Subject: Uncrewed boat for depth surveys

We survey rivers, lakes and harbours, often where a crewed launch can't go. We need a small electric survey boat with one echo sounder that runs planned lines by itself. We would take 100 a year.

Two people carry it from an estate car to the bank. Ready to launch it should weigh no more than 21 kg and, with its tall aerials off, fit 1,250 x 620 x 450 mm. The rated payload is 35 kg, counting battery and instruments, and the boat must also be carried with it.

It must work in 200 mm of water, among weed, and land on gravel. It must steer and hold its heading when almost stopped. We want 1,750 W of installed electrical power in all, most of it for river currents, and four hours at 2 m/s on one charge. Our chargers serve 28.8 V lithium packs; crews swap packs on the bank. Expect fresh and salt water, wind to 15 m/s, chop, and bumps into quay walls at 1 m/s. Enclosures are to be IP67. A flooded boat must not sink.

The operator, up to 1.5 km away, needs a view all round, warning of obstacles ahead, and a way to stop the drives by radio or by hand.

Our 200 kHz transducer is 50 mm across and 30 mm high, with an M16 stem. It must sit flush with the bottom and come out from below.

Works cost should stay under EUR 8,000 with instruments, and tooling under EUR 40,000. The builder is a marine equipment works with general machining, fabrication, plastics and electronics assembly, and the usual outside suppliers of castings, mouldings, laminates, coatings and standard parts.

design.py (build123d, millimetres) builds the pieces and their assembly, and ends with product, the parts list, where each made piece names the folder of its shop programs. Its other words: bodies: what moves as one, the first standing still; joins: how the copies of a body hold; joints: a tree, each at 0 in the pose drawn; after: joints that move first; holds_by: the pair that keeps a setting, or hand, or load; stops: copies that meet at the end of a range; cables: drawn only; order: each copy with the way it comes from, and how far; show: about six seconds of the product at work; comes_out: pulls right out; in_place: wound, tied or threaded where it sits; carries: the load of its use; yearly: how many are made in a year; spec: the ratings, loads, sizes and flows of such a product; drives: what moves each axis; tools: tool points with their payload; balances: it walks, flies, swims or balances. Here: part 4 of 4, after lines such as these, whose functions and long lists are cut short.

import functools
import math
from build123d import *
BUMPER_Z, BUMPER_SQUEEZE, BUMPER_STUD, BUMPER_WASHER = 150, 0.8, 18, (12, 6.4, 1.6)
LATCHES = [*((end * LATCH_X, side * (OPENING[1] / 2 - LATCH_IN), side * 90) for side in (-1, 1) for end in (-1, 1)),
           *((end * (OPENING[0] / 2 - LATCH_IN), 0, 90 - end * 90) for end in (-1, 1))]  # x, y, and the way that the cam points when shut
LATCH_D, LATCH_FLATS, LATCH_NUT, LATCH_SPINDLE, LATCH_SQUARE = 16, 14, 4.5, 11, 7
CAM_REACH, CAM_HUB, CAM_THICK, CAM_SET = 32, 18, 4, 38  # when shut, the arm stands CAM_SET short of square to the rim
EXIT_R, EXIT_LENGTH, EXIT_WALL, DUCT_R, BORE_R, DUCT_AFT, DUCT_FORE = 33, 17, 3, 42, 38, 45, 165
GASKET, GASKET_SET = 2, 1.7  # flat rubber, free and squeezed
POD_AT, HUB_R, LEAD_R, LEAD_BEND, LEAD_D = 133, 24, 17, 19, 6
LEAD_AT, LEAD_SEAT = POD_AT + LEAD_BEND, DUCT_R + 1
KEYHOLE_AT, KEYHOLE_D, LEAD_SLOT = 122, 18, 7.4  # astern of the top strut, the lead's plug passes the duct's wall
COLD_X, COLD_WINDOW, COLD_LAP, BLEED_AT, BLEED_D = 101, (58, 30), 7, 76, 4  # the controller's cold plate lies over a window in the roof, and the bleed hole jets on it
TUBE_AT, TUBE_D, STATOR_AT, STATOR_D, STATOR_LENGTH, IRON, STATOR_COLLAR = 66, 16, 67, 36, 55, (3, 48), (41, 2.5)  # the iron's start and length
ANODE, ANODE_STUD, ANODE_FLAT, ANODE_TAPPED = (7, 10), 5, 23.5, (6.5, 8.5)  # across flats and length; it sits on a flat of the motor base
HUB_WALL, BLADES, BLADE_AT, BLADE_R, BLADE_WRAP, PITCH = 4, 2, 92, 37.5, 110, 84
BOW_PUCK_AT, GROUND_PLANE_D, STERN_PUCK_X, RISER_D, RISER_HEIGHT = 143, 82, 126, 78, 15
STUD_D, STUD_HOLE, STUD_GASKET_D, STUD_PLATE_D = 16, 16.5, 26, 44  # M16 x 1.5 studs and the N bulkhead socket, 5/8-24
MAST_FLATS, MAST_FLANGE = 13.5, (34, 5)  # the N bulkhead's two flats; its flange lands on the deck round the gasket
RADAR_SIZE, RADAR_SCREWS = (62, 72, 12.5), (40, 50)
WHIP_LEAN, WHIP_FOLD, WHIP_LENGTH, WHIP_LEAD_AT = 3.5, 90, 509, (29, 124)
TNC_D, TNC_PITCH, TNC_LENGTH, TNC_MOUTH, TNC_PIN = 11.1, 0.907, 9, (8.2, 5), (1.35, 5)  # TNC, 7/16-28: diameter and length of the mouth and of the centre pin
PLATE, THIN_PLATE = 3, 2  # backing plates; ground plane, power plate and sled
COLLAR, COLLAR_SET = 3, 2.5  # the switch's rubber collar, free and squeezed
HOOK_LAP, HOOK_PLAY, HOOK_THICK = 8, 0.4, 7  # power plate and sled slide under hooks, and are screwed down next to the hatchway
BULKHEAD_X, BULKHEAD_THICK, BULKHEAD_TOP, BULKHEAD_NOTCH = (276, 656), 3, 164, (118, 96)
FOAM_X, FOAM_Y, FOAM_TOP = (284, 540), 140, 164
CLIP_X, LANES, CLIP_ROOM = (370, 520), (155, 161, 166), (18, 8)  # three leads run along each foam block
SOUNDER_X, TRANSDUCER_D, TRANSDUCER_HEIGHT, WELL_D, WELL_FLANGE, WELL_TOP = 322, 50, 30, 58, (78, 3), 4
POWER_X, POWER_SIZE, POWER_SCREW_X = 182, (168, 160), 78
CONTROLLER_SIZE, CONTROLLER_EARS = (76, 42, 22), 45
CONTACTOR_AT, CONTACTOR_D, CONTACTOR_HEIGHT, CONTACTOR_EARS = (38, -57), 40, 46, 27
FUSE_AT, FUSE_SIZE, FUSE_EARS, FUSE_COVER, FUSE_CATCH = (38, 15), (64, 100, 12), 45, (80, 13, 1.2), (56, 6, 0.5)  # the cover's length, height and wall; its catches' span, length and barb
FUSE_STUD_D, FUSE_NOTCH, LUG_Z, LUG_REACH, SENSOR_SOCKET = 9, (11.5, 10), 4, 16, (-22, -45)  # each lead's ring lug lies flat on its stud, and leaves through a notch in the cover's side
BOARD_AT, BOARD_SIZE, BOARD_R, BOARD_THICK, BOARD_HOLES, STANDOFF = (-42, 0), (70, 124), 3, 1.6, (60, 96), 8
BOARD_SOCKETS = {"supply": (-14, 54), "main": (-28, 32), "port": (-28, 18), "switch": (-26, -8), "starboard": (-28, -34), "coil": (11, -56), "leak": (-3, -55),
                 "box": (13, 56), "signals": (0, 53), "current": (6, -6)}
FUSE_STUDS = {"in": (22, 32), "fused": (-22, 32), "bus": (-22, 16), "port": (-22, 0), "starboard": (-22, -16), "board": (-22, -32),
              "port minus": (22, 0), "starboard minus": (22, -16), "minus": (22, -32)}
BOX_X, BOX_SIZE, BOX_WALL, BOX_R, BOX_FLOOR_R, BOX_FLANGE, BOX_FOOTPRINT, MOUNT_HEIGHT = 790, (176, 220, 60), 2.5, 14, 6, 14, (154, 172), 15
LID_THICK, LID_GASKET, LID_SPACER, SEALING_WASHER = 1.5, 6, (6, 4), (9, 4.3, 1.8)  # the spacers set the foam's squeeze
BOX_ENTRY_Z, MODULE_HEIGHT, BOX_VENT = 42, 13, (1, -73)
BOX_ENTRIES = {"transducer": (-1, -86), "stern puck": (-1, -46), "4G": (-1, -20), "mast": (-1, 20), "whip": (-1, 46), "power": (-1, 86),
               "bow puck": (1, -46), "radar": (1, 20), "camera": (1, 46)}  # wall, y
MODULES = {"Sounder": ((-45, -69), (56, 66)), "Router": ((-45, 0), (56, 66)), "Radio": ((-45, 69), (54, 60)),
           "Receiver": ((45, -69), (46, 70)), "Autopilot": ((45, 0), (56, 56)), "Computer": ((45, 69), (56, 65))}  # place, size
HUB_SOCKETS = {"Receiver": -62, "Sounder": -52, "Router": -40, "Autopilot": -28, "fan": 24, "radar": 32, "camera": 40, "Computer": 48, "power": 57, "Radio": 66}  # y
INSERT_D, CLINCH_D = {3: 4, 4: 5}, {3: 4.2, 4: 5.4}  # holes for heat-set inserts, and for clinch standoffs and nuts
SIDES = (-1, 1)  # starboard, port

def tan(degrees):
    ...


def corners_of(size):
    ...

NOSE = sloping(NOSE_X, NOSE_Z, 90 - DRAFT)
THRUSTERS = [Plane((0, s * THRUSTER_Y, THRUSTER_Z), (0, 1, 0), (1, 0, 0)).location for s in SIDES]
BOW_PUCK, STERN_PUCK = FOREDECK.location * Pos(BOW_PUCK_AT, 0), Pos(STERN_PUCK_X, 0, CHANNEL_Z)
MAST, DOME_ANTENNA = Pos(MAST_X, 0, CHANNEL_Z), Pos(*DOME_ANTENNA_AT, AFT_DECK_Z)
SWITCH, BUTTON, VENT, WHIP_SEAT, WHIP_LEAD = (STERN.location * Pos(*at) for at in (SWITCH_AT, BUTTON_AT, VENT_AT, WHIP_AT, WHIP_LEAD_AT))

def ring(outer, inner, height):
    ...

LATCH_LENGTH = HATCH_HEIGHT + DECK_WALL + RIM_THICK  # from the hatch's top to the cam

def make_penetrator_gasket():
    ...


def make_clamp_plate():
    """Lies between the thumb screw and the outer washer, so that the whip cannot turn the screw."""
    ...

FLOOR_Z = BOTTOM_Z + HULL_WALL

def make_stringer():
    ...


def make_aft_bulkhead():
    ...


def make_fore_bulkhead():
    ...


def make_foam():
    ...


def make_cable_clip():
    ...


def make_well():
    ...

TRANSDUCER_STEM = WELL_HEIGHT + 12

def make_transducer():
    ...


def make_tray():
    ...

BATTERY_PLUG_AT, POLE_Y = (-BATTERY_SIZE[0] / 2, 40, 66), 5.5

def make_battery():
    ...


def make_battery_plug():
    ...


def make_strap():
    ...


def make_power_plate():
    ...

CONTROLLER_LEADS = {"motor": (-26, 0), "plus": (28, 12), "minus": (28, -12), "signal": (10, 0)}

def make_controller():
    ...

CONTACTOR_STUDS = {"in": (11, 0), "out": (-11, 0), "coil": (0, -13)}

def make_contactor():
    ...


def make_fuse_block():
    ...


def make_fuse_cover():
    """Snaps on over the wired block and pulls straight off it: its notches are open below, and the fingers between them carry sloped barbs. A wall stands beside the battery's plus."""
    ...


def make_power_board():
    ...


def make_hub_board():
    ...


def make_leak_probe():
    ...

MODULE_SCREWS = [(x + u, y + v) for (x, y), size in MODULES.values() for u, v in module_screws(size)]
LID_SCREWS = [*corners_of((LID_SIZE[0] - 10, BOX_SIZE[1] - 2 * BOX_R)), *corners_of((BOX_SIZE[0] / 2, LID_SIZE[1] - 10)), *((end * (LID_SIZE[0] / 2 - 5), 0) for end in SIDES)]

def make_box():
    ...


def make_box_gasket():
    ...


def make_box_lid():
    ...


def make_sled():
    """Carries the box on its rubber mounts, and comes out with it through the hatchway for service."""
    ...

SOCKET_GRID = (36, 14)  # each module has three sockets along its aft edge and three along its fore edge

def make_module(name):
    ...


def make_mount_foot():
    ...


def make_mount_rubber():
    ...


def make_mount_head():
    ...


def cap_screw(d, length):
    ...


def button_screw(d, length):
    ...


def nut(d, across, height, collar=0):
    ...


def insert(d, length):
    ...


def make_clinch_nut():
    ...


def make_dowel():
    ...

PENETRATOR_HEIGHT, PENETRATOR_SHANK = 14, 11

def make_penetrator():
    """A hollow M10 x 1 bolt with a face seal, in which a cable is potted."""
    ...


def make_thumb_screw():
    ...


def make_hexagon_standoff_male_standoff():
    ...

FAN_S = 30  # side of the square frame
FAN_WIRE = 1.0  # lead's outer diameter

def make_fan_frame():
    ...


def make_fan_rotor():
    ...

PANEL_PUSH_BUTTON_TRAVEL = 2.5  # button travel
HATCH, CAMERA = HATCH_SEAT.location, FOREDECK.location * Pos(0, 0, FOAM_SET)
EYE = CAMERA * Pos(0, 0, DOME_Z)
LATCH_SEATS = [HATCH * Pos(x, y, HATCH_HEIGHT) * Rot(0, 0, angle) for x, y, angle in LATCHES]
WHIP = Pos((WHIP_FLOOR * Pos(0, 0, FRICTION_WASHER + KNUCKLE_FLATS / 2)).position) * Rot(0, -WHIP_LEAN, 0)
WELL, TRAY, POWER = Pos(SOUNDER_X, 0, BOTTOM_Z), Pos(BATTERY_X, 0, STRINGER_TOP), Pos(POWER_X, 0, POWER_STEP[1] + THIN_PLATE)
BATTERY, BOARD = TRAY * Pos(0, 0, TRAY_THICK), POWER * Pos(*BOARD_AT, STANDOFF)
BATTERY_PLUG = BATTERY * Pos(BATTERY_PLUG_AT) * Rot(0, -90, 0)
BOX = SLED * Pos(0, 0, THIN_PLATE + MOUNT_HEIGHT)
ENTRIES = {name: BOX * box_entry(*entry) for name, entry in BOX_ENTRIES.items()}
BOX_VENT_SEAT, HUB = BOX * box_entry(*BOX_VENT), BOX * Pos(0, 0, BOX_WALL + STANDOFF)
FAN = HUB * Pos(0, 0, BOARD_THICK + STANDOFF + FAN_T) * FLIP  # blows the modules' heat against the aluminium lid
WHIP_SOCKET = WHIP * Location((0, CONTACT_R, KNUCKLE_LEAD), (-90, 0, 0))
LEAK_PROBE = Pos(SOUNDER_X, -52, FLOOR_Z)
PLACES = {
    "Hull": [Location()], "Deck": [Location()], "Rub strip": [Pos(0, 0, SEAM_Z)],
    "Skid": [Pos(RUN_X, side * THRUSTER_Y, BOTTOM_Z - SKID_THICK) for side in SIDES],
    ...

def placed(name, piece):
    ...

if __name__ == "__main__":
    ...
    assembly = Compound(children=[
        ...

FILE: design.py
        *placed("Clamp dowel", make_dowel()),  # Clamp dowel
        *placed("Clamp plate", make_clamp_plate()),  # Clamp plate
        *placed("Thumb screw", make_thumb_screw()),  # Thumb screw
        *placed("Penetrator", make_penetrator()),  # Penetrator
        *placed("Penetrator gasket", make_penetrator_gasket()),  # Penetrator gasket
        *placed("Penetrator nut", nut(10, 16, 5)),  # Penetrator nut
        *placed("Stringer", make_stringer()),  # Stringer
        *placed("Stringer insert", insert(4, 8)),  # Stringer insert
        *placed("Aft bulkhead", make_aft_bulkhead()),  # Aft bulkhead
        *placed("Fore bulkhead", make_fore_bulkhead()),  # Fore bulkhead
        *placed("Foam", make_foam()),  # Foam
        *placed("Cable clip", make_cable_clip()),  # Cable clip
        *placed("Well", make_well()),  # Well
        *placed("Transducer", make_transducer()),  # Transducer
        *placed("Leak probe", make_leak_probe()),  # Leak probe
        *placed("Tray", make_tray()),  # Tray
        *placed("Tray screw", cap_screw(4, 10)),  # Tray screw
        *placed("Battery", make_battery()),  # Battery
        *placed("Battery plug", make_battery_plug()),  # Battery plug
        *placed("Strap", make_strap()),  # Strap
        *placed("Power plate", make_power_plate()),  # Power plate
        *placed("Clinch nut", make_clinch_nut()),  # Clinch nut
        *placed("Power screw", cap_screw(4, 10)),  # Power screw
        *placed("Controller", make_controller()),  # Controller
        *placed("Contactor", make_contactor()),  # Contactor
        *placed("Fuse block", make_fuse_block()),  # Fuse block
        *placed("Fuse cover", make_fuse_cover()),  # Fuse cover
        *placed("Unit screw", cap_screw(4, 8)),  # Unit screw
        *placed("Standoff", ring(CLINCH_D[3], 3, THIN_PLATE + STANDOFF)),  # Standoff
        *placed("Power board", make_power_board()),  # Power board
        *placed("Board screw", cap_screw(3, 6)),  # Board screw
        *placed("Sled", make_sled()),  # Sled
        *placed("Sled screw", cap_screw(4, 10)),  # Sled screw
        *placed("Mount nut", nut(4, 7, 3.2, 1.8)),  # Mount nut
        *placed("Mount foot", make_mount_foot()),  # Mount foot
        *placed("Mount rubber", make_mount_rubber()),  # Mount rubber
        *placed("Mount head", make_mount_head()),  # Mount head
        *placed("Mount washer", ring(*SEALING_WASHER)),  # Mount washer
        *placed("Mount screw", button_screw(4, 8)),  # Mount screw
        *placed("Box", make_box()),  # Box
        *placed("Box gasket", make_box_gasket()),  # Box gasket
        *placed("Lid spacer", ring(LID_SPACER[0], 3.2, LID_SPACER[1])),  # Lid spacer
        *placed("Box lid", make_box_lid()),  # Box lid
        *placed("Lid nut", nut(3, 5.5, 2.4, 1.6)),  # Lid nut
        *placed("Lid screw", cap_screw(3, 14)),  # Lid screw
        *placed("Sounder", make_module("Sounder")),  # Sounder
        *placed("Radio", make_module("Radio")),  # Radio
        *placed("Router", make_module("Router")),  # Router
        *placed("Receiver", make_module("Receiver")),  # Receiver
        *placed("Autopilot", make_module("Autopilot")),  # Autopilot
        *placed("Computer", make_module("Computer")),  # Computer
        *placed("Module standoff", make_hexagon_standoff_male_standoff()),  # Module standoff
        *placed("Module nut", nut(3, 5.5, 2.4)),  # Module nut
        *placed("Module screw", cap_screw(3, 6)),  # Module screw
        *placed("Hub board", make_hub_board()),  # Hub board
        *placed("Fan standoff", make_hexagon_standoff_male_standoff()),  # Fan standoff
        *placed("Fan frame", make_fan_frame()),  # Fan frame
        *placed("Fan rotor", make_fan_rotor()),  # Fan rotor
        *placed("Fan screw", cap_screw(3, 14)),  # Fan screw
    ])


# ================================================================ Product
RUN_Z, HIGH_Z, ENTRY_REACH = BOX.position.Z + BOX_ENTRY_Z, FOAM_TOP + 6, 34  # the two heights at which cables run, and their straight run out of the box


def names(name, *numbers):
    return [f"{name}-{k}" for k in numbers or range(1, len(PLACES[name]) + 1)]


def half(name, k):
    """The copies of a piece that belong to side k: 0 starboard, 1 port."""
    every = names(name)
    return every[k * len(every) // 2:(k + 1) * len(every) // 2]


def place_of(copy):
    name, _, number = copy.rpartition("-")
    return PLACES[name][int(number) - 1]


def point(place, x=0, y=0, z=0):
    return [round(v, 3) for v in (place * Pos(x, y, z)).position]


def way(place, x=0, y=0, z=1):
    return [round(v, 6) for v in (place * Pos(x, y, z)).position - place.position]


def put(copies, travel=30, sign=1):
    """Steps that bring copies in along their own z; those that share a direction go together."""
    steps = {}
    for copy in copies:
        steps.setdefault(tuple(way(place_of(copy), z=sign)), []).append(copy)
    return [{"put": some, "from": list(direction), "travel": travel} for direction, some in steps.items()]


def lower(copies, travel=150):
    return [{"put": copies, "from": [0, 0, 1], "travel": travel}]


def through_hatch(copies, *moves):
    """A step under the bonded deck, with the hatch lifted off: the moves lead from the copies' place to below the hatchway."""
    lid = ["Hatch-1", *(copy for name in PLACES if name.startswith("Latch") for copy in names(name))]
    return [{"put": copies, "path": [*moves, [0, 0, 260]], "aside": {copy: [0, 0, 250] for copy in lid}}]


def joined(first, second, how):
    """Joins copy to copy, or all of the first to a single second."""
    return [[a, b, how] for a, b in zip(first, second * len(first) if len(second) == 1 else second)]


def made(name, material, finish):
    return {name: {"folder": name.lower().replace(" ", "_"), "material": material, "finish": finish}}


def unit(title, material, finish, grams, *threads, **more):
    return {"bought": title, "material": material, "finish": finish, "grams": grams, **({"threads": list(threads)} if threads else {}), **more}


def thread(male, d, pitch, start, end, x=0, y=0):
    return {"male": male, "d": d, "pitch": pitch, "from": [x, y, start], "to": [x, y, end]}


def stainless(size):
    return {"bought": size, "material": "stainless steel 316", "finish": "stainless steel"}


def lead(d, finish, *corners):
    """A cable on the boat through corners, bent to a little over three diameters at each."""
    points = [Vector(*c) for c in corners]
    ways = [(b - a).normalized() for a, b in zip(points, points[1:])]
    through = [(points[0], ways[0])]
    for corner, before, after in zip(points[1:], ways, ways[1:]):
        leg = 3.3 * d * tan(before.get_angle(after) / 2)
        through += [(corner - before * leg, before), (corner + after * leg, after)]
    through.append((points[-1], ways[-1]))
    return {"d": d, "finish": finish, "through": [["boat", [round(v, 2) for v in p], [round(v, 4) for v in w]] for p, w in through]}


def arch(d, finish, start, end, z, *via):
    """A cable that rises from one socket to height z and drops into another."""
    return lead(d, finish, start, *[(x, y, z) for x, y, *_ in (start, *via, end)], end)


def socket(module, column, row):
    return point(PLACES[module][0], column * SOCKET_GRID[0] / 2, row * SOCKET_GRID[1], MODULE_HEIGHT)


def into_box(entry, end, reach=ENTRY_REACH, inward=20):
    """The corners of a cable from outside the box, through a penetrator, to a module's socket."""
    return [point(ENTRIES[entry], z=reach), point(ENTRIES[entry], z=-inward), (*end[:2], RUN_Z), end]


def lane_y(lane, entry):
    return math.copysign(LANES[lane], BOX_ENTRIES[entry][1])


def from_lane(lane, entry, end):
    """The corners of a cable from its clips, round the battery's end, into the box; the innermost passes under the two others."""
    inside = into_box(entry, end, ENTRY_REACH + LANES[2] - LANES[lane] + 15, 20 if lane else 50)
    x, y, _ = inside[0]
    return [(x, lane_y(lane, entry), HIGH_Z), (x, y if lane else lane_y(lane, entry) * 0.8, HIGH_Z), *inside]


def coax(seat, z, lane, entry, end):
    """An antenna's lead from the aft deck, over the bulkhead and along the foam, to the box."""
    y = lane_y(lane, entry)
    return lead(3, RUBBER, point(seat, z=z), point(seat, z=-40), (BULKHEAD_X[0] - 15 * lane, y, HIGH_Z + 6 + 8 * lane), (SOUNDER_X, y, HIGH_Z), *from_lane(lane, entry, end))


def looped(d, finish, start, clear, turn, entry, end):
    """A lead from the foredeck, with a loop over the lid that lets the box come out through the hatchway."""
    inside, z = into_box(entry, end), HIGH_Z + 20
    return lead(d, finish, start, clear, turn, (turn[0], inside[0][1], z), (*inside[0][:2], z), *inside)


def fuse(stud_name, d):
    """The first two corners of a lead that leaves its stud sideways, straight for the length of its lug."""
    x, y = FUSE_STUDS[stud_name]
    return [point(PLACES["Fuse block"][0], x + math.copysign(out, x), y, FUSE_SIZE[2] + LUG_Z) for out in (FUSE_STUD_D / 2, LUG_REACH + 3.3 * d)]


def from_fuse(d, finish, stud_name, end, z, *via):
    """A lead that rises beside the fuse block and goes round it, so that the cover lifts off freely."""
    stud_side, foot = fuse(stud_name, d)
    return lead(d, finish, stud_side, foot, *[(x, y, z) for x, y, *_ in (foot, *[(foot[0] if x is None else x, foot[1] if y is None else y) for x, y in via], end)], end)


def contactor(stud_name):
    return point(PLACES["Contactor"][0], *CONTACTOR_STUDS[stud_name], CONTACTOR_HEIGHT + 6)


def controller(k, plug):
    return point(PLACES["Controller"][k], *CONTROLLER_LEADS[plug], CONTROLLER_SIZE[2] + 6)


def board(name):
    return point(BOARD, *BOARD_SOCKETS[name], BOARD_THICK)


def hub(name):
    return point(HUB, 0, HUB_SOCKETS[name], BOARD_THICK)


def thruster_steps(k):
    n, of = k + 1, lambda name: half(name, k)
    return [
        {"group": f"spindle {n}", "steps": [  # each inner ring is pressed onto the free shaft, so that no force goes through the balls
            {"put": of("Shaft")}, *put(of("Fore bearing inner") + of("Fore bearing outer"), 15), {"put": of("Clip"), "from": [0, -1, 0], "travel": 12},
            *put(of("Bearing inner") + of("Bearing outer"), 30, -1)]},
        {"group": f"rotor {n}", "steps": [{"put": of("Rotor bell")}, *put(of("Magnet ring"), 10)]},
        {"group": f"motor {n}", "steps": [
            {"put": of("Motor base")}, *put(of("Anode"), 10), *put(of("Stator"), 60, -1), {"put": [f"@spindle {n}"], "from": [1, 0, 0], "travel": 95}, *put(of("Circlip"), 8),
            *put(of("Shim"), 25, -1), *put(of("Key"), 8), {"put": [f"@rotor {n}"], "from": [-1, 0, 0], "travel": 75},
            *put(of("Shaft nut"), 12), *put([PROPELLERS[k]], 80, -1), *put(of("Propeller screw"), 14)]},
        {"group": f"nozzle {n}", "steps": [{"put": of("Nozzle")}, *put(of("Nozzle insert"), 10)]},
        {"group": f"lead plug {n}", "steps": [{"put": of("Lead plug")}, *put(of("Lead O-ring"), 10)]},
        {"group": f"thruster {n}", "steps": [
            {"put": of("Duct")}, *put(of("Guard insert"), 10), *put(of("Tunnel seal"), 20, -1),
            # Potted on the lead, the plug goes ahead of the motor up the bore, out through the keyhole and forward onto its boss; it comes back that way.
            {"put": [f"@lead plug {n}"], "path": [[KEYHOLE_AT - LEAD_AT, 0, 0], [0, 0, -LEAD_SEAT], [-100, 0, 0]]},
            {"put": [f"@motor {n}"], "from": [-1, 0, 0], "travel": 100}, *put(of("Motor screw"), 40),
            {"put": [f"@nozzle {n}"], "from": [-1, 0, 0], "travel": 20}, *put(of("Nozzle screw"), 14),
            *put(of("Guard"), 20), *put(of("Guard screw"), 10)]},
        # The lead goes up through its gland first, and the thruster follows it straight up; it is changed from outside in the same way.
        {"put": [f"@thruster {n}"], "from": [0, 0, -1], "travel": 80}, *put(of("Thruster washer"), 10), *put(of("Thruster screw"), 14),
    ]


WHIP_LEAD_TOP = GASKET_SET + PENETRATOR_HEIGHT
PROPELLERS, SIDE_NAMES = ["Right propeller-1", "Left propeller-1"], ["starboard", "port"]
LATCH_NAMES = [f"latch {k + 1}" for k in range(len(LATCHES))]
BLACK, RUBBER, RED, GREY, PLAIN, ANODISED = "#161616 plastic", "black rubber", "red rubber", "grey rubber", "aluminium", "#161618 anodised aluminium"
MOTOR = "flooded frameless outer-rotor brushless motor 44 x 55, 28.8 V, 850 W, 260 KV, potted"
BEARING, THRUST_BEARING = (f"hybrid ball bearing {size}, nitrogen stainless rings, ceramic balls, for sea water" for size in ("686-2RS, 6 x 13 x 5", "608-2RS, 8 x 22 x 7"))
CAMERA_UNIT = "pan and tilt dome camera 1080p, 12 V 6 W, with geared stepper motors and infrared lamps, IP67"
LATCH_UNIT, SWITCH_UNIT = "sealed quarter-turn latch M16 with two flats 14, flush, square 7, with a detent at each end", "latching stop switch 22 mm, 1 NC, 30 V 5 A, IP67, with tethered key"
MOUNT_UNIT, BOW_PUCK_UNIT = "rubber buffer mount 15 x 15 M4, stud 10 mm and tapped hole", "multi-band GNSS heading antenna 58 mm, M16 stud"
MAST_SOCKET_UNIT, BONDED_SEAL_UNIT = "N bulkhead socket 5/8-24 with two flats 13.5, flange 34 and nut", "bonded seal M6, 6.7 x 11 x 1, nitrile, 400 bar"
MAIN_SWITCH_UNIT, FAN_UNIT = "panel push button 19 mm, latching, flush, 5 A, IP67", "axial fan 30 x 30 x 10, 12 V, 7 m3/h"
FUSE_UNIT = "covered fuse block with minus bar and Hall current sensor 100 A, 5 V, fuses 80 A, 2 x 40 A, 5 A and 2 A"
TNC_UNIT, WASHER_UNIT = "TNC socket 7/16-28, 50 ohm, PTFE-insulated, shank 10, with MMCX side socket", "large washer ISO7093 M4, 12 x 1, stainless"
STANDOFF_UNIT = unit("male-female hexagon standoff M3 x 8 + 6, 5.5 across flats, brass", "brass", "brass", 1.78, thread(True, 3, 0.5, -0.75, -6), thread(False, 3, 0.5, STANDOFF, 2))
MODULE_LINKS = [  # data between the modules: module, column and row of each socket
    (("Autopilot", -1, 1), ("Router", 1, 1)), (("Autopilot", 1, 1), ("Computer", 1, -1)), (("Autopilot", 1, -1), ("Receiver", 1, 1)), (("Receiver", -1, 0), ("Sounder", 1, 0)),
    (("Router", -1, 1), ("Radio", -1, -1)), (("Router", -1, -1), ("Sounder", -1, 1)), (("Computer", -1, 0), ("Radio", 1, 0)),
]
MODULE_SUPPLIES = {"Sounder": (1, 1), "Router": (1, -1), "Radio": (1, 1), "Receiver": (-1, -1), "Autopilot": (-1, -1), "Computer": (-1, -1)}  # the socket that the hub board feeds

product = {
    "name": "Single-beam hydrographic survey boat",
    "yearly": 100,
    "balances": True,
    "pieces": {
        **made("Hull", "PC-ABS", "#181816 paint"), **made("Deck", "PC-ABS", "#4aabf0 paint"), **made("Hatch", "PC-ABS", "#1c1c1c paint"),
        **made("Hatch rim", "ABS", BLACK), **made("Hatch seal", "foam", "black foam"), **made("Latch cam", "aluminium 5052-H32", ANODISED), **made("Stem doubler", "PA12", BLACK),
        **made("Latch pad", "PA12", BLACK), **made("Drain plate", "aluminium 5052-H32", PLAIN), **made("Handle gasket", "rubber EPDM", RUBBER),
        **made("Dome gasket", "foam", "black foam"), **made("Camera plate", "aluminium 5052-H32", PLAIN), **made("Mast plate", "aluminium 5052-H32", PLAIN),
        **made("Skid", "ASA", BLACK), **made("Duct", "PA6-GF30", BLACK), **made("Nozzle", "PA6-GF30", BLACK), **made("Guard", "PA12", BLACK),
        **made("Right propeller", "PA12", "#3a3d42 plastic"), **made("Left propeller", "PA12", "#3a3d42 plastic"),
        **made("Motor base", "aluminium 6061-T6", ANODISED), **made("Rotor bell", "stainless steel 316", "stainless steel"),
        **made("Shaft", "stainless steel 316", "stainless steel"), **made("Hull bush", "stainless steel 316", "stainless steel"), **made("Tunnel seal", "foam", "black foam"),
        **made("Motor gland", "ABS", BLACK), **made("Lead plug", "ABS", BLACK), **made("Cold plate", "aluminium 5052-H32", ANODISED),
        **made("Handle plate", "aluminium 5052-H32", PLAIN), **made("Camera base", "PA12", "#e8e8e6 paint"), **made("Camera window", "resin", "#0c0c0e tinted plastic"),
        **made("Camera gasket", "foam", "black foam"), **made("Ground plane", "aluminium 5052-H32", "#404245 anodised aluminium"),
        **made("Riser", "ASA", "#55585c plastic"), **made("Stud gasket", "rubber EPDM", RUBBER),
        **made("Stud plate", "aluminium 5052-H32", PLAIN), **made("Penetrator gasket", "rubber EPDM", RUBBER),
        **made("Radar gasket", "rubber EPDM", RUBBER), **made("Radar plate", "aluminium 5052-H32", PLAIN),
        **made("Whip bracket", "aluminium 6061-T6", ANODISED), **made("Whip knuckle", "aluminium 6061-T6", ANODISED), **made("Clamp plate", "stainless steel 316", "stainless steel"),
        **made("Whip gasket", "rubber EPDM", RUBBER), **made("Whip plate", "aluminium 5052-H32", PLAIN),
        **made("Stringer", "ABS", "#8a8d90 plastic"), **made("Aft bulkhead", "ABS", "#8a8d90 plastic"), **made("Fore bulkhead", "ABS", "#8a8d90 plastic"),
        **made("Foam", "foam", "#e6e0c4 foam"),
        **made("Well", "ABS", BLACK), **made("Tray", "aluminium 5052-H32", PLAIN),
        **made("Power plate", "aluminium 5052-H32", PLAIN), **made("Power board", "FR4", "green"), **made("Hub board", "FR4", "green"), **made("Sled", "aluminium 5052-H32", PLAIN),
        **made("Box", "ABS", "#c9cbcc plastic"), **made("Box gasket", "foam", "black foam"), **made("Box lid", "aluminium 5052-H32", ANODISED),
        "Rub strip": unit("EPDM U edge trim 9 x 8, 2.9 m", "rubber EPDM", RUBBER, 170, flexible=True),
        "Bumper": unit("rubber bow bumper 27 x 25 with M6 x 18 stud", "rubber EPDM", RUBBER, 19, thread(True, 6, 1, -BUMPER_SQUEEZE, -BUMPER_STUD)),
        "Drain plug": unit("drain plug M12 x 1 with face seal", "PA6", BLACK, 4, thread(True, 12, 1, 0, -10)),
        "Vent": unit("membrane vent M12 x 1, IP68", "PA6", BLACK, 4, thread(True, 12, 1, 0, -10)), "Vent seal": unit("flat seal 12 x 17 x 1.2", "rubber EPDM", RUBBER, 0.2),
        "Latch housing": unit(LATCH_UNIT, "PA6-GF30", BLACK, 4, thread(True, LATCH_D, 1.5, 0, -LATCH_LENGTH + 0.1)),
        "Latch spindle": unit(LATCH_UNIT, "stainless steel 316", "blackened steel", 18, thread(False, 4, 0.7, -LATCH_LENGTH - CAM_THICK + 0.2, -LATCH_LENGTH - CAM_THICK + 8)),
        "Latch nut": unit("panel nut M16x1.5, hexagon 19, 4.5 thick, brass", "brass", "nickel", 5, thread(False, LATCH_D, 1.5, 0, LATCH_NUT)),
        "Latch screw": unit("flanged button screw ISO 7380-2 M4 x 8", "stainless steel 316", "stainless steel", 1.6, thread(True, 4, 0.7, 0, -8)),
        "Latch washer": unit(WASHER_UNIT, "stainless steel 316", "stainless steel", 0.8),
        "Anode": unit("zinc pencil anode, hexagon 7 x 10, M4 stud", "zinc", "zinc", 3.5, thread(True, 4, 0.7, 0, -ANODE_STUD)),
        "Stator": unit(MOTOR, "electrical steel and copper", "copper", 270), "Magnet ring": unit(MOTOR, "steel and magnets", "nickel steel", 165),
        "Bearing inner": unit(BEARING, "hardened stainless steel", "stainless steel", 0.9), "Bearing outer": unit(BEARING, "hardened stainless steel", "stainless steel", 1.6),
        "Fore bearing inner": unit(THRUST_BEARING, "hardened stainless steel", "stainless steel", 3.5), "Fore bearing outer": unit(THRUST_BEARING, "hardened stainless steel", "stainless steel", 7.5),
        "Shim": unit("shim 6 x 8 x 1", "stainless steel 316", "stainless steel", 0.2), "Key": unit("parallel key DIN6885 A 2 x 2 x 8, stainless", "stainless steel 316", "stainless steel", 0.24),
        "Circlip": unit("bore circlip DIN 472 22 x 1, groove 23 x 1.1, stainless", "stainless spring steel 301", "stainless steel", 1.01),
        "Thruster washer": unit(WASHER_UNIT, "stainless steel 316", "blackened steel", 0.8),
        "Thruster screw": stainless("ISO7380 M4x10") | {"finish": "blackened steel"}, "Lead O-ring": {"bought": "ORING 13x2", "material": "rubber EPDM", "finish": RUBBER},
        "Penetrator": unit("potted cable penetrator M10 x 1 x 11", "aluminium 6061-T6", ANODISED, 6, thread(True, 10, 1, 0, -PENETRATOR_SHANK)),
        "Handle": unit("carrying handle with rubber grip, holes 180 apart, 50 kg", "PA6-GF30", "#1e1e1e plastic", 85),
        "Bonded seal ring": unit(BONDED_SEAL_UNIT, "stainless steel 316", "stainless steel", 0.32), "Bonded seal lip": unit(BONDED_SEAL_UNIT, "rubber NBR", RUBBER, 0.02),
        "Camera body": unit(CAMERA_UNIT, "aluminium", BLACK, 170), "Camera dome": unit(CAMERA_UNIT, "PC", "#141418 tinted plastic", 22),
        "Camera turret": unit(CAMERA_UNIT, "PC-ABS", "#2c2c2e plastic", 30), "Camera eye": unit(CAMERA_UNIT, "PC-ABS", "#08080c plastic", 55),
        "Bow puck base": unit(BOW_PUCK_UNIT, "aluminium", PLAIN, 70, thread(True, STUD_D, 1.5, 0, -17)), "Bow puck radome": unit(BOW_PUCK_UNIT, "ASA", "white plastic", 45),
        "Stern puck": unit("multi-band GNSS position antenna 73 mm, M16 stud", "ASA", "white plastic", 150, thread(True, STUD_D, 1.5, 0, -30)),
        "Dome antenna": unit("4G dome antenna 39 x 46, M16 stud", "ASA", "#505154 plastic", 70, thread(True, STUD_D, 1.5, 0, -15)),
        "Mast socket": unit(MAST_SOCKET_UNIT, "brass", "nickel steel", 55, thread(True, STUD_D, 1.058, 0, -13), thread(True, STUD_D, 1.058, MAST_FLANGE[1], MAST_FLANGE[1] + 12)),
        "Mast nut": unit("panel nut 5/8-24", "brass", "nickel steel", 6, thread(False, STUD_D, 1.058, 0, 4)),
        "Mast": unit("glass-fibre antenna 2.4 GHz, 440 long, N plug", "PBT-GF30", "#4b4c4e plastic", 150, thread(False, STUD_D, 1.058, 0, 13)),
        "Radar": unit("millimetre-wave obstacle radar 77 GHz, 12 V 2.5 W, IP67", "PBT-GF30", BLACK, 110, *[thread(False, 4, 0.7, 0, 8, x, y) for x, y in corners_of(RADAR_SCREWS)]),
        "Switch body": unit(SWITCH_UNIT, "PA6-GF30", "#16181e plastic", 70, thread(True, 22, 1.5, COLLAR_SET, -14)), "Switch knob": unit(SWITCH_UNIT, "PA6-GF30", BLACK, 12),
        "Switch key": unit("sealing collar 22 mm with tethered key", "silicone", "#d81820 rubber", 7, flexible=True),
        "Switch nut": unit("panel nut M22 x 1.5", "PA6-GF30", BLACK, 2, thread(False, 22, 1.5, 0, 5)),
        "Main switch body": unit(MAIN_SWITCH_UNIT, "stainless steel 304", "blackened steel", 21.6, thread(True, 19, 1, 0, -16)),
        "Main switch button": unit(MAIN_SWITCH_UNIT, "stainless steel 304", "blackened steel", 3.6), "Main switch nut": unit(MAIN_SWITCH_UNIT, "nickel brass", "nickel", 4.2, thread(False, 19, 1, -2, -5)),
        "Whip": unit("UHF sleeve dipole whip antenna 509 long, 50 ohm, coaxial TNC plug with insulated centre pin", "PBT-GF30", BLACK, 75, thread(False, TNC_D, TNC_PITCH, 0, TNC_LENGTH + 0.5)),
        "Thumb screw": unit("knurled thumb screw M6 x 30, with collar, head 24 x 15", "stainless steel 303", "blackened steel", 31.5, thread(True, 6, 1, 0, -30)),
        "Whip contact": unit(TNC_UNIT, "brass", "nickel", 18, thread(True, TNC_D, TNC_PITCH, 0, TNC_LENGTH)), "Whip insulator": unit(TNC_UNIT, "PTFE", "white plastic", 0.7),
        "Whip plug": unit("MMCX straight plug for RG316", "brass", "brass", 0.3),
        "Cable clip": unit("self-adhesive nylon cable clip, 18 x 8 inside", "PA6", BLACK, 2),
        "Grommet": unit("push-in sleeve grommet 4 x 2.6", "rubber EPDM", RUBBER, 0.1),
        "Friction washer": {"bought": "NYLON M6", "finish": BLACK},
        "Transducer": unit("echo sounder transducer 200 kHz with temperature sensor, M16 stem", "PVC", "#26262a plastic", 260, thread(True, STUD_D, 1.5, TRANSDUCER_HEIGHT, TRANSDUCER_STEM)),
        "Leak probe": unit("two-pin leak probe, 5 V", "ABS", "#2860b0 plastic", 3),
        "Battery": unit("lithium-ion battery 28.8 V 45 Ah with protection board, thermistor and 100 A socket", "ABS", "#30343a plastic", 6000),
        "Battery plug": unit("keyed anti-spark battery plug XT90, 90 A", "PA6", "#e8c020 plastic", 15),
        "Strap": unit("webbing strap 25 mm with cam buckle", "fabric", "#d06018 fabric", 30, flexible=True),
        "Controller": unit("reversible sensorless brushless motor controller 36 V 60 A, with over-voltage cut-back of braking, potted", "aluminium", "#2858a8 anodised aluminium", 140),
        "Contactor": unit("sealed contactor 100 A 48 V, coil 12 V 4 W, with boots on its studs", "PA6-GF30", BLACK, 180),
        "Fuse block": unit(FUSE_UNIT, "PA6-GF30", "#802020 plastic", 160), "Fuse cover": unit("snap-on cover of the fuse block", "PC", "clear", 11),
        "Module standoff": STANDOFF_UNIT, "Fan standoff": STANDOFF_UNIT,
        "Fan frame": unit(FAN_UNIT, "PBT-GF30", BLACK, 5.2), "Fan rotor": unit(FAN_UNIT, "PBT-GF30", "dark grey plastic", 3.6),
        "Lid spacer": unit("round spacer M3 x 4, bore 3.2, outside 6, nylon", "PA6", BLACK, 0.09),
        "Mount washer": unit("sealing washer M4 with bonded EPDM face, 4.3 x 9 x 1.8", "stainless steel 316", "stainless steel", 0.4),
        "Mount foot": unit(MOUNT_UNIT, "zinc steel", "zinc steel", 2.9, thread(True, 4, 0.7, 0, -10)),
        "Mount rubber": unit(MOUNT_UNIT, "rubber, 55 shore a", "black", 2.4, flexible=True),
        "Mount head": unit(MOUNT_UNIT, "zinc steel", "zinc steel", 2.3, thread(False, 4, 0.7, 15, 11)),
        "Sounder": unit("single-beam echo sounder module 200 kHz, 12 V 3 W", "FR4", "#1f6b3a plastic", 70),
        "Radio": unit("UHF data and 2.4 GHz video radio module, 12 V 4 W", "FR4", "#24488c plastic", 60),
        "Router": unit("4G modem and network switch module, 12 V 3 W", "FR4", "#1f6b3a plastic", 55),
        "Receiver": unit("two-antenna RTK GNSS receiver module, 5 V 1.5 W", "FR4", "#24488c plastic", 30),
        "Autopilot": unit("autopilot module with inertial unit, 5 V 1.5 W", "FR4", "#202020 plastic", 45),
        "Computer": unit("logging computer module, 5 V 4 W", "FR4", "#1f6b3a plastic", 50),
        **{name: {"bought": size} for name, size in {
            "Guard insert": "INSERT M3x4", "Nozzle insert": "INSERT M3x4", "Camera insert": "INSERT M4x6",
            "Stringer insert": "INSERT M4x8", "Clinch nut": "CLINCH M4", "Controller nut": "CLINCH M4", "Standoff": "STANDOFF M3x10"}.items()},
        # Screws that go into inserts, plain nuts, clinch nuts and tapped holes carry a locking patch
        **{name: stainless(size) for name, size in {
            "Bumper washer": "ISO7089 M6", "Bumper nut": "ISO7040 M6", "Vent nut": "ISO4035 M12x1", "Clip": "DIN6799 6", "Clamp dowel": "ISO2338 4x16",
            "Shaft nut": "ISO7040 M5", "Propeller screw": "ISO4762 M3x8", "Contact screw": "ISO4026 M4x5", "Motor screw": "ISO4762 M3x10", "Nozzle screw": "ISO10642 M3x8",
            "Guard screw": "ISO4762 M3x8", "Controller screw": "ISO4762 M4x10", "Handle screw": "ISO7380 M6x20", "Handle nut": "ISO7040 M6",
            "Camera ear screw": "TAPPING 2.9x9.5", "Camera screw": "ISO4762 M4x10", "Stud nut": "ISO4035 M16x1.5",
            "Radar screw": "ISO4762 M4x12", "Whip screw": "ISO4762 M5x16", "Penetrator nut": "ISO4035 M10x1", "Tray screw": "ISO4762 M4x10",
            "Power screw": "ISO4762 M4x10", "Unit screw": "ISO4762 M4x8", "Board screw": "ISO4762 M3x6", "Sled screw": "ISO4762 M4x10", "Mount screw": "ISO7380 M4x8", "Mount nut": "ISO10511 M4",
            "Lid screw": "ISO4762 M3x14", "Lid nut": "ISO10511 M3", "Module screw": "ISO4762 M3x6", "Module nut": "ISO4032 M3", "Fan screw": "ISO4762 M3x14"}.items()},
    },
    "bodies": {
        "boat": ["Hull-1"],
        **{f"{side} rotor": [PROPELLERS[k], *(copy for name in ("Shaft", "Rotor bell", "Magnet ring", "Bearing inner", "Fore bearing inner", "Shim", "Clip", "Key", "Shaft nut", "Propeller screw") for copy in half(name, k))]
           for k, side in enumerate(SIDE_NAMES)},
        "turret": ["Camera turret-1"], "eye": ["Camera eye-1"], "whip": ["Whip knuckle-1", "Whip-1", "Whip contact-1", "Whip insulator-1", "Contact screw-1", "Whip plug-1", "Grommet-1"],
        "stop knob": ["Switch knob-1"], "main button": ["Main switch button-1"], "fan rotor": ["Fan rotor-1"],
        "hatch": ["Hatch-1", *names("Latch pad"), *names("Latch housing"), *names("Latch nut")],
        **{latch: [f"Latch spindle-{k}", f"Latch cam-{k}", f"Latch washer-{k}", f"Latch screw-{k}"] for k, latch in enumerate(LATCH_NAMES, 1)},
    },
    "joins": [
        *joined(["Deck-1", "Rub strip-1", "Well-1", "Stem doubler-1", "Leak probe-1", "Drain plate-1", "Aft bulkhead-1", "Fore bulkhead-1", *names("Stringer"), *names("Foam"), *names("Skid"),
                 *names("Hull bush"), *names("Motor gland"), *names("Cold plate")], ["Hull-1"], "glue"),
        *joined(["Rub strip-1", "Hatch rim-1", "Hatch seal-1", "Ground plane-1", "Riser-1", "Mast plate-1", *names("Handle plate")], ["Deck-1"], "glue"), *joined(names("Latch pad"), ["Hatch-1"], "glue"),
        *joined(names("Stringer"), ["Aft bulkhead-1"], "glue"), *joined(names("Stringer"), ["Fore bulkhead-1"], "glue"),
        *joined(names("Camera window"), ["Camera base-1"], "glue"), ["Whip contact-1", "Whip knuckle-1", "glue"],
        *joined(names("Stator"), names("Motor base"), "glue"), *joined(names("Magnet ring"), names("Rotor bell"), "glue"), *joined(names("Tunnel seal"), names("Duct"), "glue"),
        *joined(names("Module standoff"), ["Box-1"], "glue"),  # bedded in sealant, which shuts their holes in the floor
        *(join for k in (0, 1) for inner, outer, how in (("Fore bearing inner", "Shaft", "press"), ("Bearing inner", "Shaft", "press"), ("Controller nut", "Cold plate", "press"), ("Cable clip", "Foam", "glue"))
          for join in joined(half(inner, k), half(outer, k), how)),
        *joined(names("Clip"), names("Shaft"), "snap"), *joined(names("Circlip"), names("Motor base"), "snap"), ["Fuse cover-1", "Fuse block-1", "snap"], ["Clamp dowel-1", "Whip bracket-1", "press"],
        *joined(names("Clinch nut") + names("Standoff"), ["Power plate-1"], "press"), ["Grommet-1", "Whip knuckle-1", "press"],
        # The knurled inserts are melted in, not pressed cold
        *(join for k in (0, 1) for inner, outer in (("Guard insert", "Duct"), ("Nozzle insert", "Nozzle"), ("Stringer insert", "Stringer")) for join in joined(half(inner, k), half(outer, k), "press")),
        *joined(names("Camera insert"), ["Camera base-1"], "press"),
        *joined(names("Strap"), ["Battery-1"], "tie"), *joined(names("Strap"), ["Tray-1"], "tie"),  # drawn tight by their cam buckles
        ["Battery plug-1", "Battery-1", "press"], ["Whip plug-1", "Whip contact-1", "press"],  # their sprung contacts hold them
    ],
    "joints": [  # through its keyed plate the whip's thumb screw squeezes the knuckle between two washers, for about 1.5 N m; the hatch is lifted off by hand
        *({"name": f"{side} propeller", "type": "hinge", "on": "boat", "moves": f"{side} rotor", "at": point(place, z=BLADE_AT), "axis": [1, 0, 0]} for side, place in zip(SIDE_NAMES, THRUSTERS)),
        {"name": "camera pan", "type": "hinge", "on": "boat", "moves": "turret", "at": point(CAMERA), "axis": way(CAMERA), "range": [-177.5, 177.5]},
        {"name": "camera tilt", "type": "hinge", "on": "turret", "moves": "eye", "at": point(EYE), "axis": [0, -1, 0], "range": [-5, 85]},
        {"name": "whip fold", "type": "hinge", "on": "boat", "moves": "whip", "at": point(WHIP), "axis": [0, -1, 0], "range": [0, WHIP_FOLD], "holds_by": ["Friction washer-1", "Whip knuckle-1"]},
        {"name": "stop", "type": "slide", "on": "boat", "moves": "stop knob", "at": point(SWITCH), "axis": way(SWITCH, z=-1), "range": [0, 4], "holds_by": ["Switch body-1", "Switch knob-1"]},
        {"name": "main switch", "type": "slide", "on": "boat", "moves": "main button", "at": point(BUTTON), "axis": way(BUTTON, z=-1), "range": [0, PANEL_PUSH_BUTTON_TRAVEL],
         "holds_by": ["Main switch body-1", "Main switch button-1"]},
        {"name": "box fan", "type": "hinge", "on": "boat", "moves": "fan rotor", "at": point(FAN), "axis": way(FAN)},
        {"name": "hatch lift", "type": "slide", "on": "boat", "moves": "hatch", "at": point(HATCH), "axis": way(HATCH), "range": [0, 120], "comes_out": True, "holds_by": "hand", "after": {latch: 90 for latch in LATCH_NAMES}},
        *({"name": latch, "type": "hinge", "on": "hatch", "moves": latch, "at": point(seat), "axis": way(seat), "range": [0, 90], "holds_by": [f"Latch housing-{k}", f"Latch spindle-{k}"]}
          for k, (latch, seat) in enumerate(zip(LATCH_NAMES, LATCH_SEATS), 1)),
    ],
    "stops": [{"joint": "whip fold", "at": angle, "between": ["Whip knuckle-1", "Whip bracket-1"]} for angle in (0, WHIP_FOLD)],
    "drives": [
        *({"joint": f"{side} propeller", "by": [f"Stator-{k}", f"Magnet ring-{k}"], "rated": 1.2, "peak": 1.6, "speed": 6500 * 6, "brake": False} for k, side in enumerate(SIDE_NAMES, 1)),
        {"joint": "camera pan", "by": ["Camera body-1", "Camera turret-1"], "rated": 0.05, "peak": 0.08, "speed": 60, "brake": False},
        {"joint": "camera tilt", "by": ["Camera turret-1", "Camera eye-1"], "rated": 0.03, "peak": 0.05, "speed": 50, "brake": False},
    ],
    "tools": [{"on": "Tray-1", "at": point(BATTERY), "payload_kg": 35}],

    # Rails and what hangs on them:
    #   28.8 V, 66 A: battery, 80 A fuse, contactor, a 40 A fuse to each 60 A controller (10 and 6 mm2). Each controller lies in heat paste on its wetted cold plate.
    #     Each feeds its stator by three etched PTFE cores of 2.5 mm2 in an open braid: 33 A at rated torque, 44 A for seconds at peak.
    #     The motors have no brake or encoder: the controllers read back-EMF, and take their pulses from the autopilot by way of the hub and power boards.
    #   28.8 V, 2 A: 5 A fuse ahead of the contactor, and the main switch on the stern, to the power board's 60 V converter. With that switch off, nothing draws current.
    #     Its surge diode stands off 36 V, over the full pack's 33.6, and clamps at 58; the controllers cut their braking back above 35 V.
    #   Precharge: a relay on the power board fills the controllers through 33 ohms and the 2 A fuse, in 0.3 s. The autopilot reads that bus; it shuts the contactor
    #     only above nine tenths of the battery's voltage, and reports a welded contact if the bus stays up.
    #   12 V, 2.7 A of 3.5: contactor and relay, and by the box lead the hub board, with a fuse and a lead each to sounder, radio, router, fan, radar and camera.
    #     The box lead has two cores of 0.34 mm2 each way for its 2.3 A, and loses 0.15 V; its ten other cores of 0.14 mm2 carry signals only.
    #     The camera has its own pan and tilt drivers; the hub board passes its data to the computer, and the radar's to the autopilot.
    #   5 V, 1.4 A of 3: made on the hub board, beside autopilot, receiver and computer.
    #   5 V, 15 mA: made on the power board for the leak probe and the fuse block's current sensor, whose lead brings AMPS by way of both boards to the autopilot.
    #     Both, and the voltage dividers, stand on a sense ground that runs to the autopilot in a core of its own: the pack reads within 0.08 V at any load.
    #   Stop: the stop switch and the board's transistor, which the autopilot holds on, lie in series with the contactor's coil; either cuts both drives.
    #     The stop switch also drops the precharge relay and cuts both controllers' pulses, so that it works on a welded contactor too.
    # Plugs: on the power board main switch, stop switch and coil each have a socket that no other lead fits; on the hub board the 5 V and 12 V leads are of two series.
    # The box's leads are potted in its penetrators and plug in at their far ends; the whip's plugs in under the deck. The pack is swapped, and charged ashore.
    # The heavy leads between battery, fuses, contactor and controllers are single cores; every other lead holds all the cores of its plug, with the return.
    "cables": [
        *(lead(LEAD_D, RUBBER, point(place, 0, LEAD_R, STATOR_AT + STATOR_LENGTH), point(place, 0, LEAD_R, LEAD_AT), (*point(place, z=LEAD_AT)[:2], RUN_Z),
               (*controller(k, "motor")[:2], RUN_Z), controller(k, "motor")) for k, place in enumerate(THRUSTERS)),
        *(lead(6.5, finish, point(BATTERY_PLUG, 0, y, -10), point(BATTERY_PLUG, 0, y, 36), *fuse(end, 6.5)[::-1])
          for finish, y, end in ((RED, POLE_Y, "in"), (RUBBER, -POLE_Y, "minus"))),
        *(from_fuse(6.5, RED, stud_name, contactor(end), z, (None, CONTACTOR_AT[1])) for stud_name, end, z in (("fused", "in", 186), ("bus", "out", 176))),
        from_fuse(5, RED, "starboard", controller(0, "plus"), 152), from_fuse(5, RED, "port", controller(1, "plus"), 152, (128, None)),
        *(from_fuse(5, RUBBER, f"{side} minus", controller(k, "minus"), 162, (None, SIDES[k] * 100)) for k, side in enumerate(SIDE_NAMES)),
        *(arch(2.5, GREY, board(side), controller(k, "signal"), 134, (COLD_X, SIDES[k] * 48)) for k, side in enumerate(SIDE_NAMES)),
        from_fuse(4, RED, "board", board("supply"), 143, (136, None)), arch(3, GREY, board("coil"), contactor("coil"), 168),
        arch(3, GREY, point(PLACES["Fuse block"][0], *SENSOR_SOCKET, FUSE_SIZE[2] + 6), board("current"), 136, (POWER_X - 30, -30)),
        lead(2, GREY, board("leak"), (*board("leak")[:2], 128), (POWER_X, -POWER_SIZE[1] / 2, 128), (BULKHEAD_X[0], -POWER_SIZE[1] / 2, 128), point(LEAK_PROBE, z=128 - FLOOR_Z), point(LEAK_PROBE, z=6)),
        *(lead(4, GREY, board(name), (*board(name)[:2], HIGH_Z), point(seat, z=-depth - 20), point(seat, z=-depth)) for name, seat, depth in (("switch", SWITCH, 34), ("main", BUTTON, 37))),
        lead(6, GREY, board("box"), (*board("box")[:2], HIGH_Z), (board("box")[0], lane_y(0, "power"), HIGH_Z), *from_lane(0, "power", hub("power"))),  # 14 cores; it ends in two plugs on the power board
        lead(4, RUBBER, point(WELL, z=TRANSDUCER_STEM), (SOUNDER_X, 0, HIGH_Z), (SOUNDER_X, lane_y(0, "transducer"), HIGH_Z), *from_lane(0, "transducer", socket("Sounder", 1, -1))),
        coax(STERN_PUCK, RISER_HEIGHT - 24, 1, "stern puck", socket("Receiver", -1, 1)), coax(DOME_ANTENNA, -9, 2, "4G", socket("Router", -1, 0)),
        coax(MAST, -7, 2, "mast", socket("Radio", 1, -1)), coax(WHIP_LEAD, WHIP_LEAD_TOP, 1, "whip", socket("Radio", -1, 0)),
        {"d": 2.5, "finish": RUBBER, "through": [
            *(["whip", point(WHIP_SOCKET, z=z), [0, 1, 0]] for z in (2, 18)),
            *(["boat", point(WHIP_LEAD, z=WHIP_LEAD_TOP + z), way(WHIP_LEAD, z=-1)] for z in (6, 0))]},
        looped(3, RUBBER, point(BOW_PUCK, z=-9), point(BOW_PUCK, z=-60), (BOX_X - 50, -80, HIGH_Z + 35), "bow puck", socket("Receiver", 1, -1)),
        looped(4, GREY, point(NOSE.location, z=GASKET_SET - 14), point(NOSE.location, z=-35), (BOX_X - 50, 85, HIGH_Z + 35), "radar", hub("radar")),
        looped(4, GREY, point(CAMERA, z=-26), point(CAMERA, z=-60), (BOX_X - 25, 0, HIGH_Z + 60), "camera", hub("camera")),
        *(arch(3, GREY, socket(*start), socket(*end), RUN_Z - 6) for start, end in MODULE_LINKS),
        *(arch(2.5, RED, hub(name), socket(name, *place), RUN_Z - 10) for name, place in MODULE_SUPPLIES.items()),
        lead(2, RED, point(FAN, 0, -FAN_S / 2, FAN_WIRE / 2), (*hub("fan")[:2], point(FAN, z=FAN_WIRE / 2)[2]), hub("fan")),
    ],
    "order": [
        {"put": ["Hull-1"]},
        *put(names("Skid"), 20, -1), *lower(["Well-1", "Stem doubler-1", "Leak probe-1", *names("Motor gland")]), *put(names("Hull bush"), 20), *put(["Drain plate-1"], 14),
        *({"group": f"{side} cold plate", "steps": [{"put": half("Cold plate", k)}, *put(half("Controller nut", k), 10)]} for k, side in enumerate(SIDE_NAMES)),
        *(step for side in SIDE_NAMES for step in lower([f"@{side} cold plate"])),
        *({"group": f"{side} stringer", "steps": [{"put": half("Stringer", k)}, *put(half("Stringer insert", k), 12)]} for k, side in enumerate(SIDE_NAMES)),
        *(step for side in SIDE_NAMES for step in lower([f"@{side} stringer"])),
        *lower(["Aft bulkhead-1", "Fore bulkhead-1"]), *lower(names("Foam")), *lower(names("Cable clip"), 20),
        *put(["Bumper-1", "Drain plug-1"], 20), *put(["Bumper washer-1"], 14), *put(["Bumper nut-1"], 14),
        # The open hull is fitted out from above. In service the power plate and the sled come out through the hatchway, their screws reached by a ball-ended driver.
        *put(["Stud gasket-5"], 50, -1), *put(["Transducer-1"], 60, -1), *lower(["Stud nut-4"]),
        *thruster_steps(0), *thruster_steps(1), *lower(names("Controller")), *lower(names("Controller screw")),
        {"group": "power", "steps": [
            {"put": ["Power plate-1"]}, *put(names("Clinch nut"), 10), *put(names("Standoff"), 15, -1), *put(["Contactor-1", "Fuse block-1"]), *put(names("Unit screw"), 50),
            *put(["Power board-1"]), *put(names("Board screw"))]},
        {"put": ["@power"], "path": [[HOOK_LAP + 1, 0, 0], [0, 0, 100]]}, *lower(names("Power screw")),
        {"group": "electronics", "steps": [
            {"put": ["Box-1"]}, *put(names("Module standoff"), 70), *put(names("Module nut"), 10),
            *put([*names("Mount foot"), *names("Mount rubber"), *names("Mount head")], 20, -1), *put(names("Mount washer"), 70), *put(names("Mount screw"), 70),
            *put([*names("Penetrator gasket")[:-1], "Vent seal-2"], 14), *put([*names("Penetrator")[:-1], "Vent-2"], 14),
            *({"put": [copy], "path": [way(place_of(copy), z=20), [0, 0, BOX_SIZE[2]]]} for copy in [*names("Penetrator nut")[:-1], "Vent nut-2"]),
            *put([f"{name}-1" for name in MODULES], 70), *put(names("Module screw")[:len(MODULE_SCREWS)], 70),
            *put(["Hub board-1"], 70), *put(names("Module screw")[len(MODULE_SCREWS):] + names("Fan standoff"), 70),
            *lower(["Fan frame-1", "Fan rotor-1"], 70), *put(names("Fan screw"), 70),
            *put(["Box gasket-1"]), *put(names("Lid spacer")), *put(["Box lid-1"]), *put(names("Lid screw")),
            *({"put": [copy], "path": [[0, 0, -7], [math.copysign(20, x), math.copysign(20, y), 0], [0, 0, 40]]} for copy, (x, y) in zip(names("Lid nut"), LID_SCREWS)),
            *put(["Sled-1"], 20, -1), *put(names("Mount nut"), 15)]},
        {"put": ["@electronics"], "path": [[-HOOK_LAP - 1, 0, 0], [0, 0, 120]]}, *lower(names("Sled screw")), *lower(["Tray-1"]), *lower(names("Tray screw")),
        {"group": "camera", "steps": [
            {"put": ["Camera base-1"]}, *put(names("Camera insert"), 10), *({"put": [copy], "from": way(place_of(copy), 0, 1, 0), "travel": 30} for copy in names("Camera window")),
            *put(["Dome gasket-1"], 30, -1), *put(["Camera body-1", "Camera turret-1", "Camera eye-1", "Camera dome-1"], 80, -1), *put(names("Camera ear screw"), 40)]},
        {"group": "whip mount", "steps": [
            {"put": ["Whip bracket-1"]}, *put(["Clamp dowel-1", "Friction washer-1"]), {"put": ["Whip knuckle-1"], "from": [0, 1, 0], "travel": 30},
            *put(["Whip contact-1", "Whip insulator-1", "Friction washer-2"]), *put(["Whip plug-1", "Contact screw-1"]), *put(["Grommet-1", "Clamp plate-1"]), *put(["Thumb screw-1"], 40)]},
        {"group": "deck", "steps": [
            {"put": ["Deck-1"]}, *put(["Hatch rim-1", "Mast plate-1"], 20, -1),
            *put(["Hatch seal-1", "Ground plane-1", "Riser-1", "Camera gasket-1", "Radar gasket-1", "Whip gasket-1", "Switch key-1", "Vent seal-1", names("Penetrator gasket")[-1], *names("Handle gasket")], 40),
            *put(names("Handle")), *put(names("Handle plate"), 20, -1), *put(names("Bonded seal ring") + names("Bonded seal lip"), 10), *put(names("Handle screw")), *put(names("Handle nut"), 20),
            {"put": ["@camera"], "from": way(CAMERA), "travel": 50}, *put(["Camera plate-1"], 30, -1), *put(names("Camera screw"), 15),
            *put(names("Stud gasket", 1, 2, 3, 4)), *put(["Bow puck base-1", "Bow puck radome-1"]), *put(["Stern puck-1", "Dome antenna-1", "Mast socket-1"], 50),
            *put(names("Stud plate"), 18), *put([*names("Stud nut", 1, 2, 3), "Mast nut-1"], 15),
            *put(["Radar-1"]), *put(["Radar plate-1"], 20, -1), *put(names("Radar screw"), 15),
            *put(["Switch body-1", "Switch knob-1"], 50), *put(["Vent-1", names("Penetrator")[-1]], 20), *put(["Switch nut-1"], 40), *put(["Vent nut-1", names("Penetrator nut")[-1]], 15),
            *put(["Main switch body-1", "Main switch button-1"], 45), *put(["Main switch nut-1"], 45, -1),
            {"put": ["@whip mount"], "from": way(WHIP_SEAT), "travel": 30}, *put(["Whip plate-1"], 20, -1), *put(names("Whip screw"), 20),
            *put(["Hatch-1"]), *put(names("Latch pad"), 20, -1), *put([*names("Latch housing"), *names("Latch spindle")], 30), *put(names("Latch nut"), 15),
            *put(names("Latch cam"), 10), *put(names("Latch washer"), 10), *put(names("Latch screw"), 10)]},
        *lower(["@deck"], 100),
        {"put": ["Rub strip-1"], "in_place": "wound"},  # pushed onto the flanges by hand, from one end round to the other
        *through_hatch(["Fuse cover-1"], [0, 0, 65], [150, 0, 0]),  # after the wiring, and by the way that it takes for a change of fuse
        *through_hatch(["Battery-1"]), {"put": names("Strap"), "in_place": "threaded"}, *through_hatch(["Battery plug-1"], [-14, 0, 0]),
        *put(["Mast-1", "Whip-1"], 20),
    ],
    "show": [
        {"move": {"starboard propeller": 1080, "port propeller": -1080, "camera pan": -100, "camera tilt": 25}, "seconds": 2, "steady": True},
        {"move": {"starboard propeller": 1800, "port propeller": -360, "camera pan": 100, "camera tilt": 55}, "seconds": 2, "steady": True},
        {"move": {"starboard propeller": 1080, "port propeller": 360, "camera pan": 0, "camera tilt": 0}, "seconds": 1.5, "steady": True},
        {"move": {"whip fold": 70}, "seconds": 0.8},
        {"move": {"whip fold": 0}, "seconds": 0.7},
    ],
    "carries": [{"on": ["Tray-1"], "newtons": 343}],
    "spec": {"size": [1111, 550, 797], "grams": 7000 + 3500 + 6000, "volts": 28.8, "watts": 1750, "ip": 67,
             "flows": [{"of": "water", "bar": 0.5, "in": point(place, 28, 12, DUCT_FORE - 2), "out": point(place, z=3), "bore": 10} for place in THRUSTERS]},
}
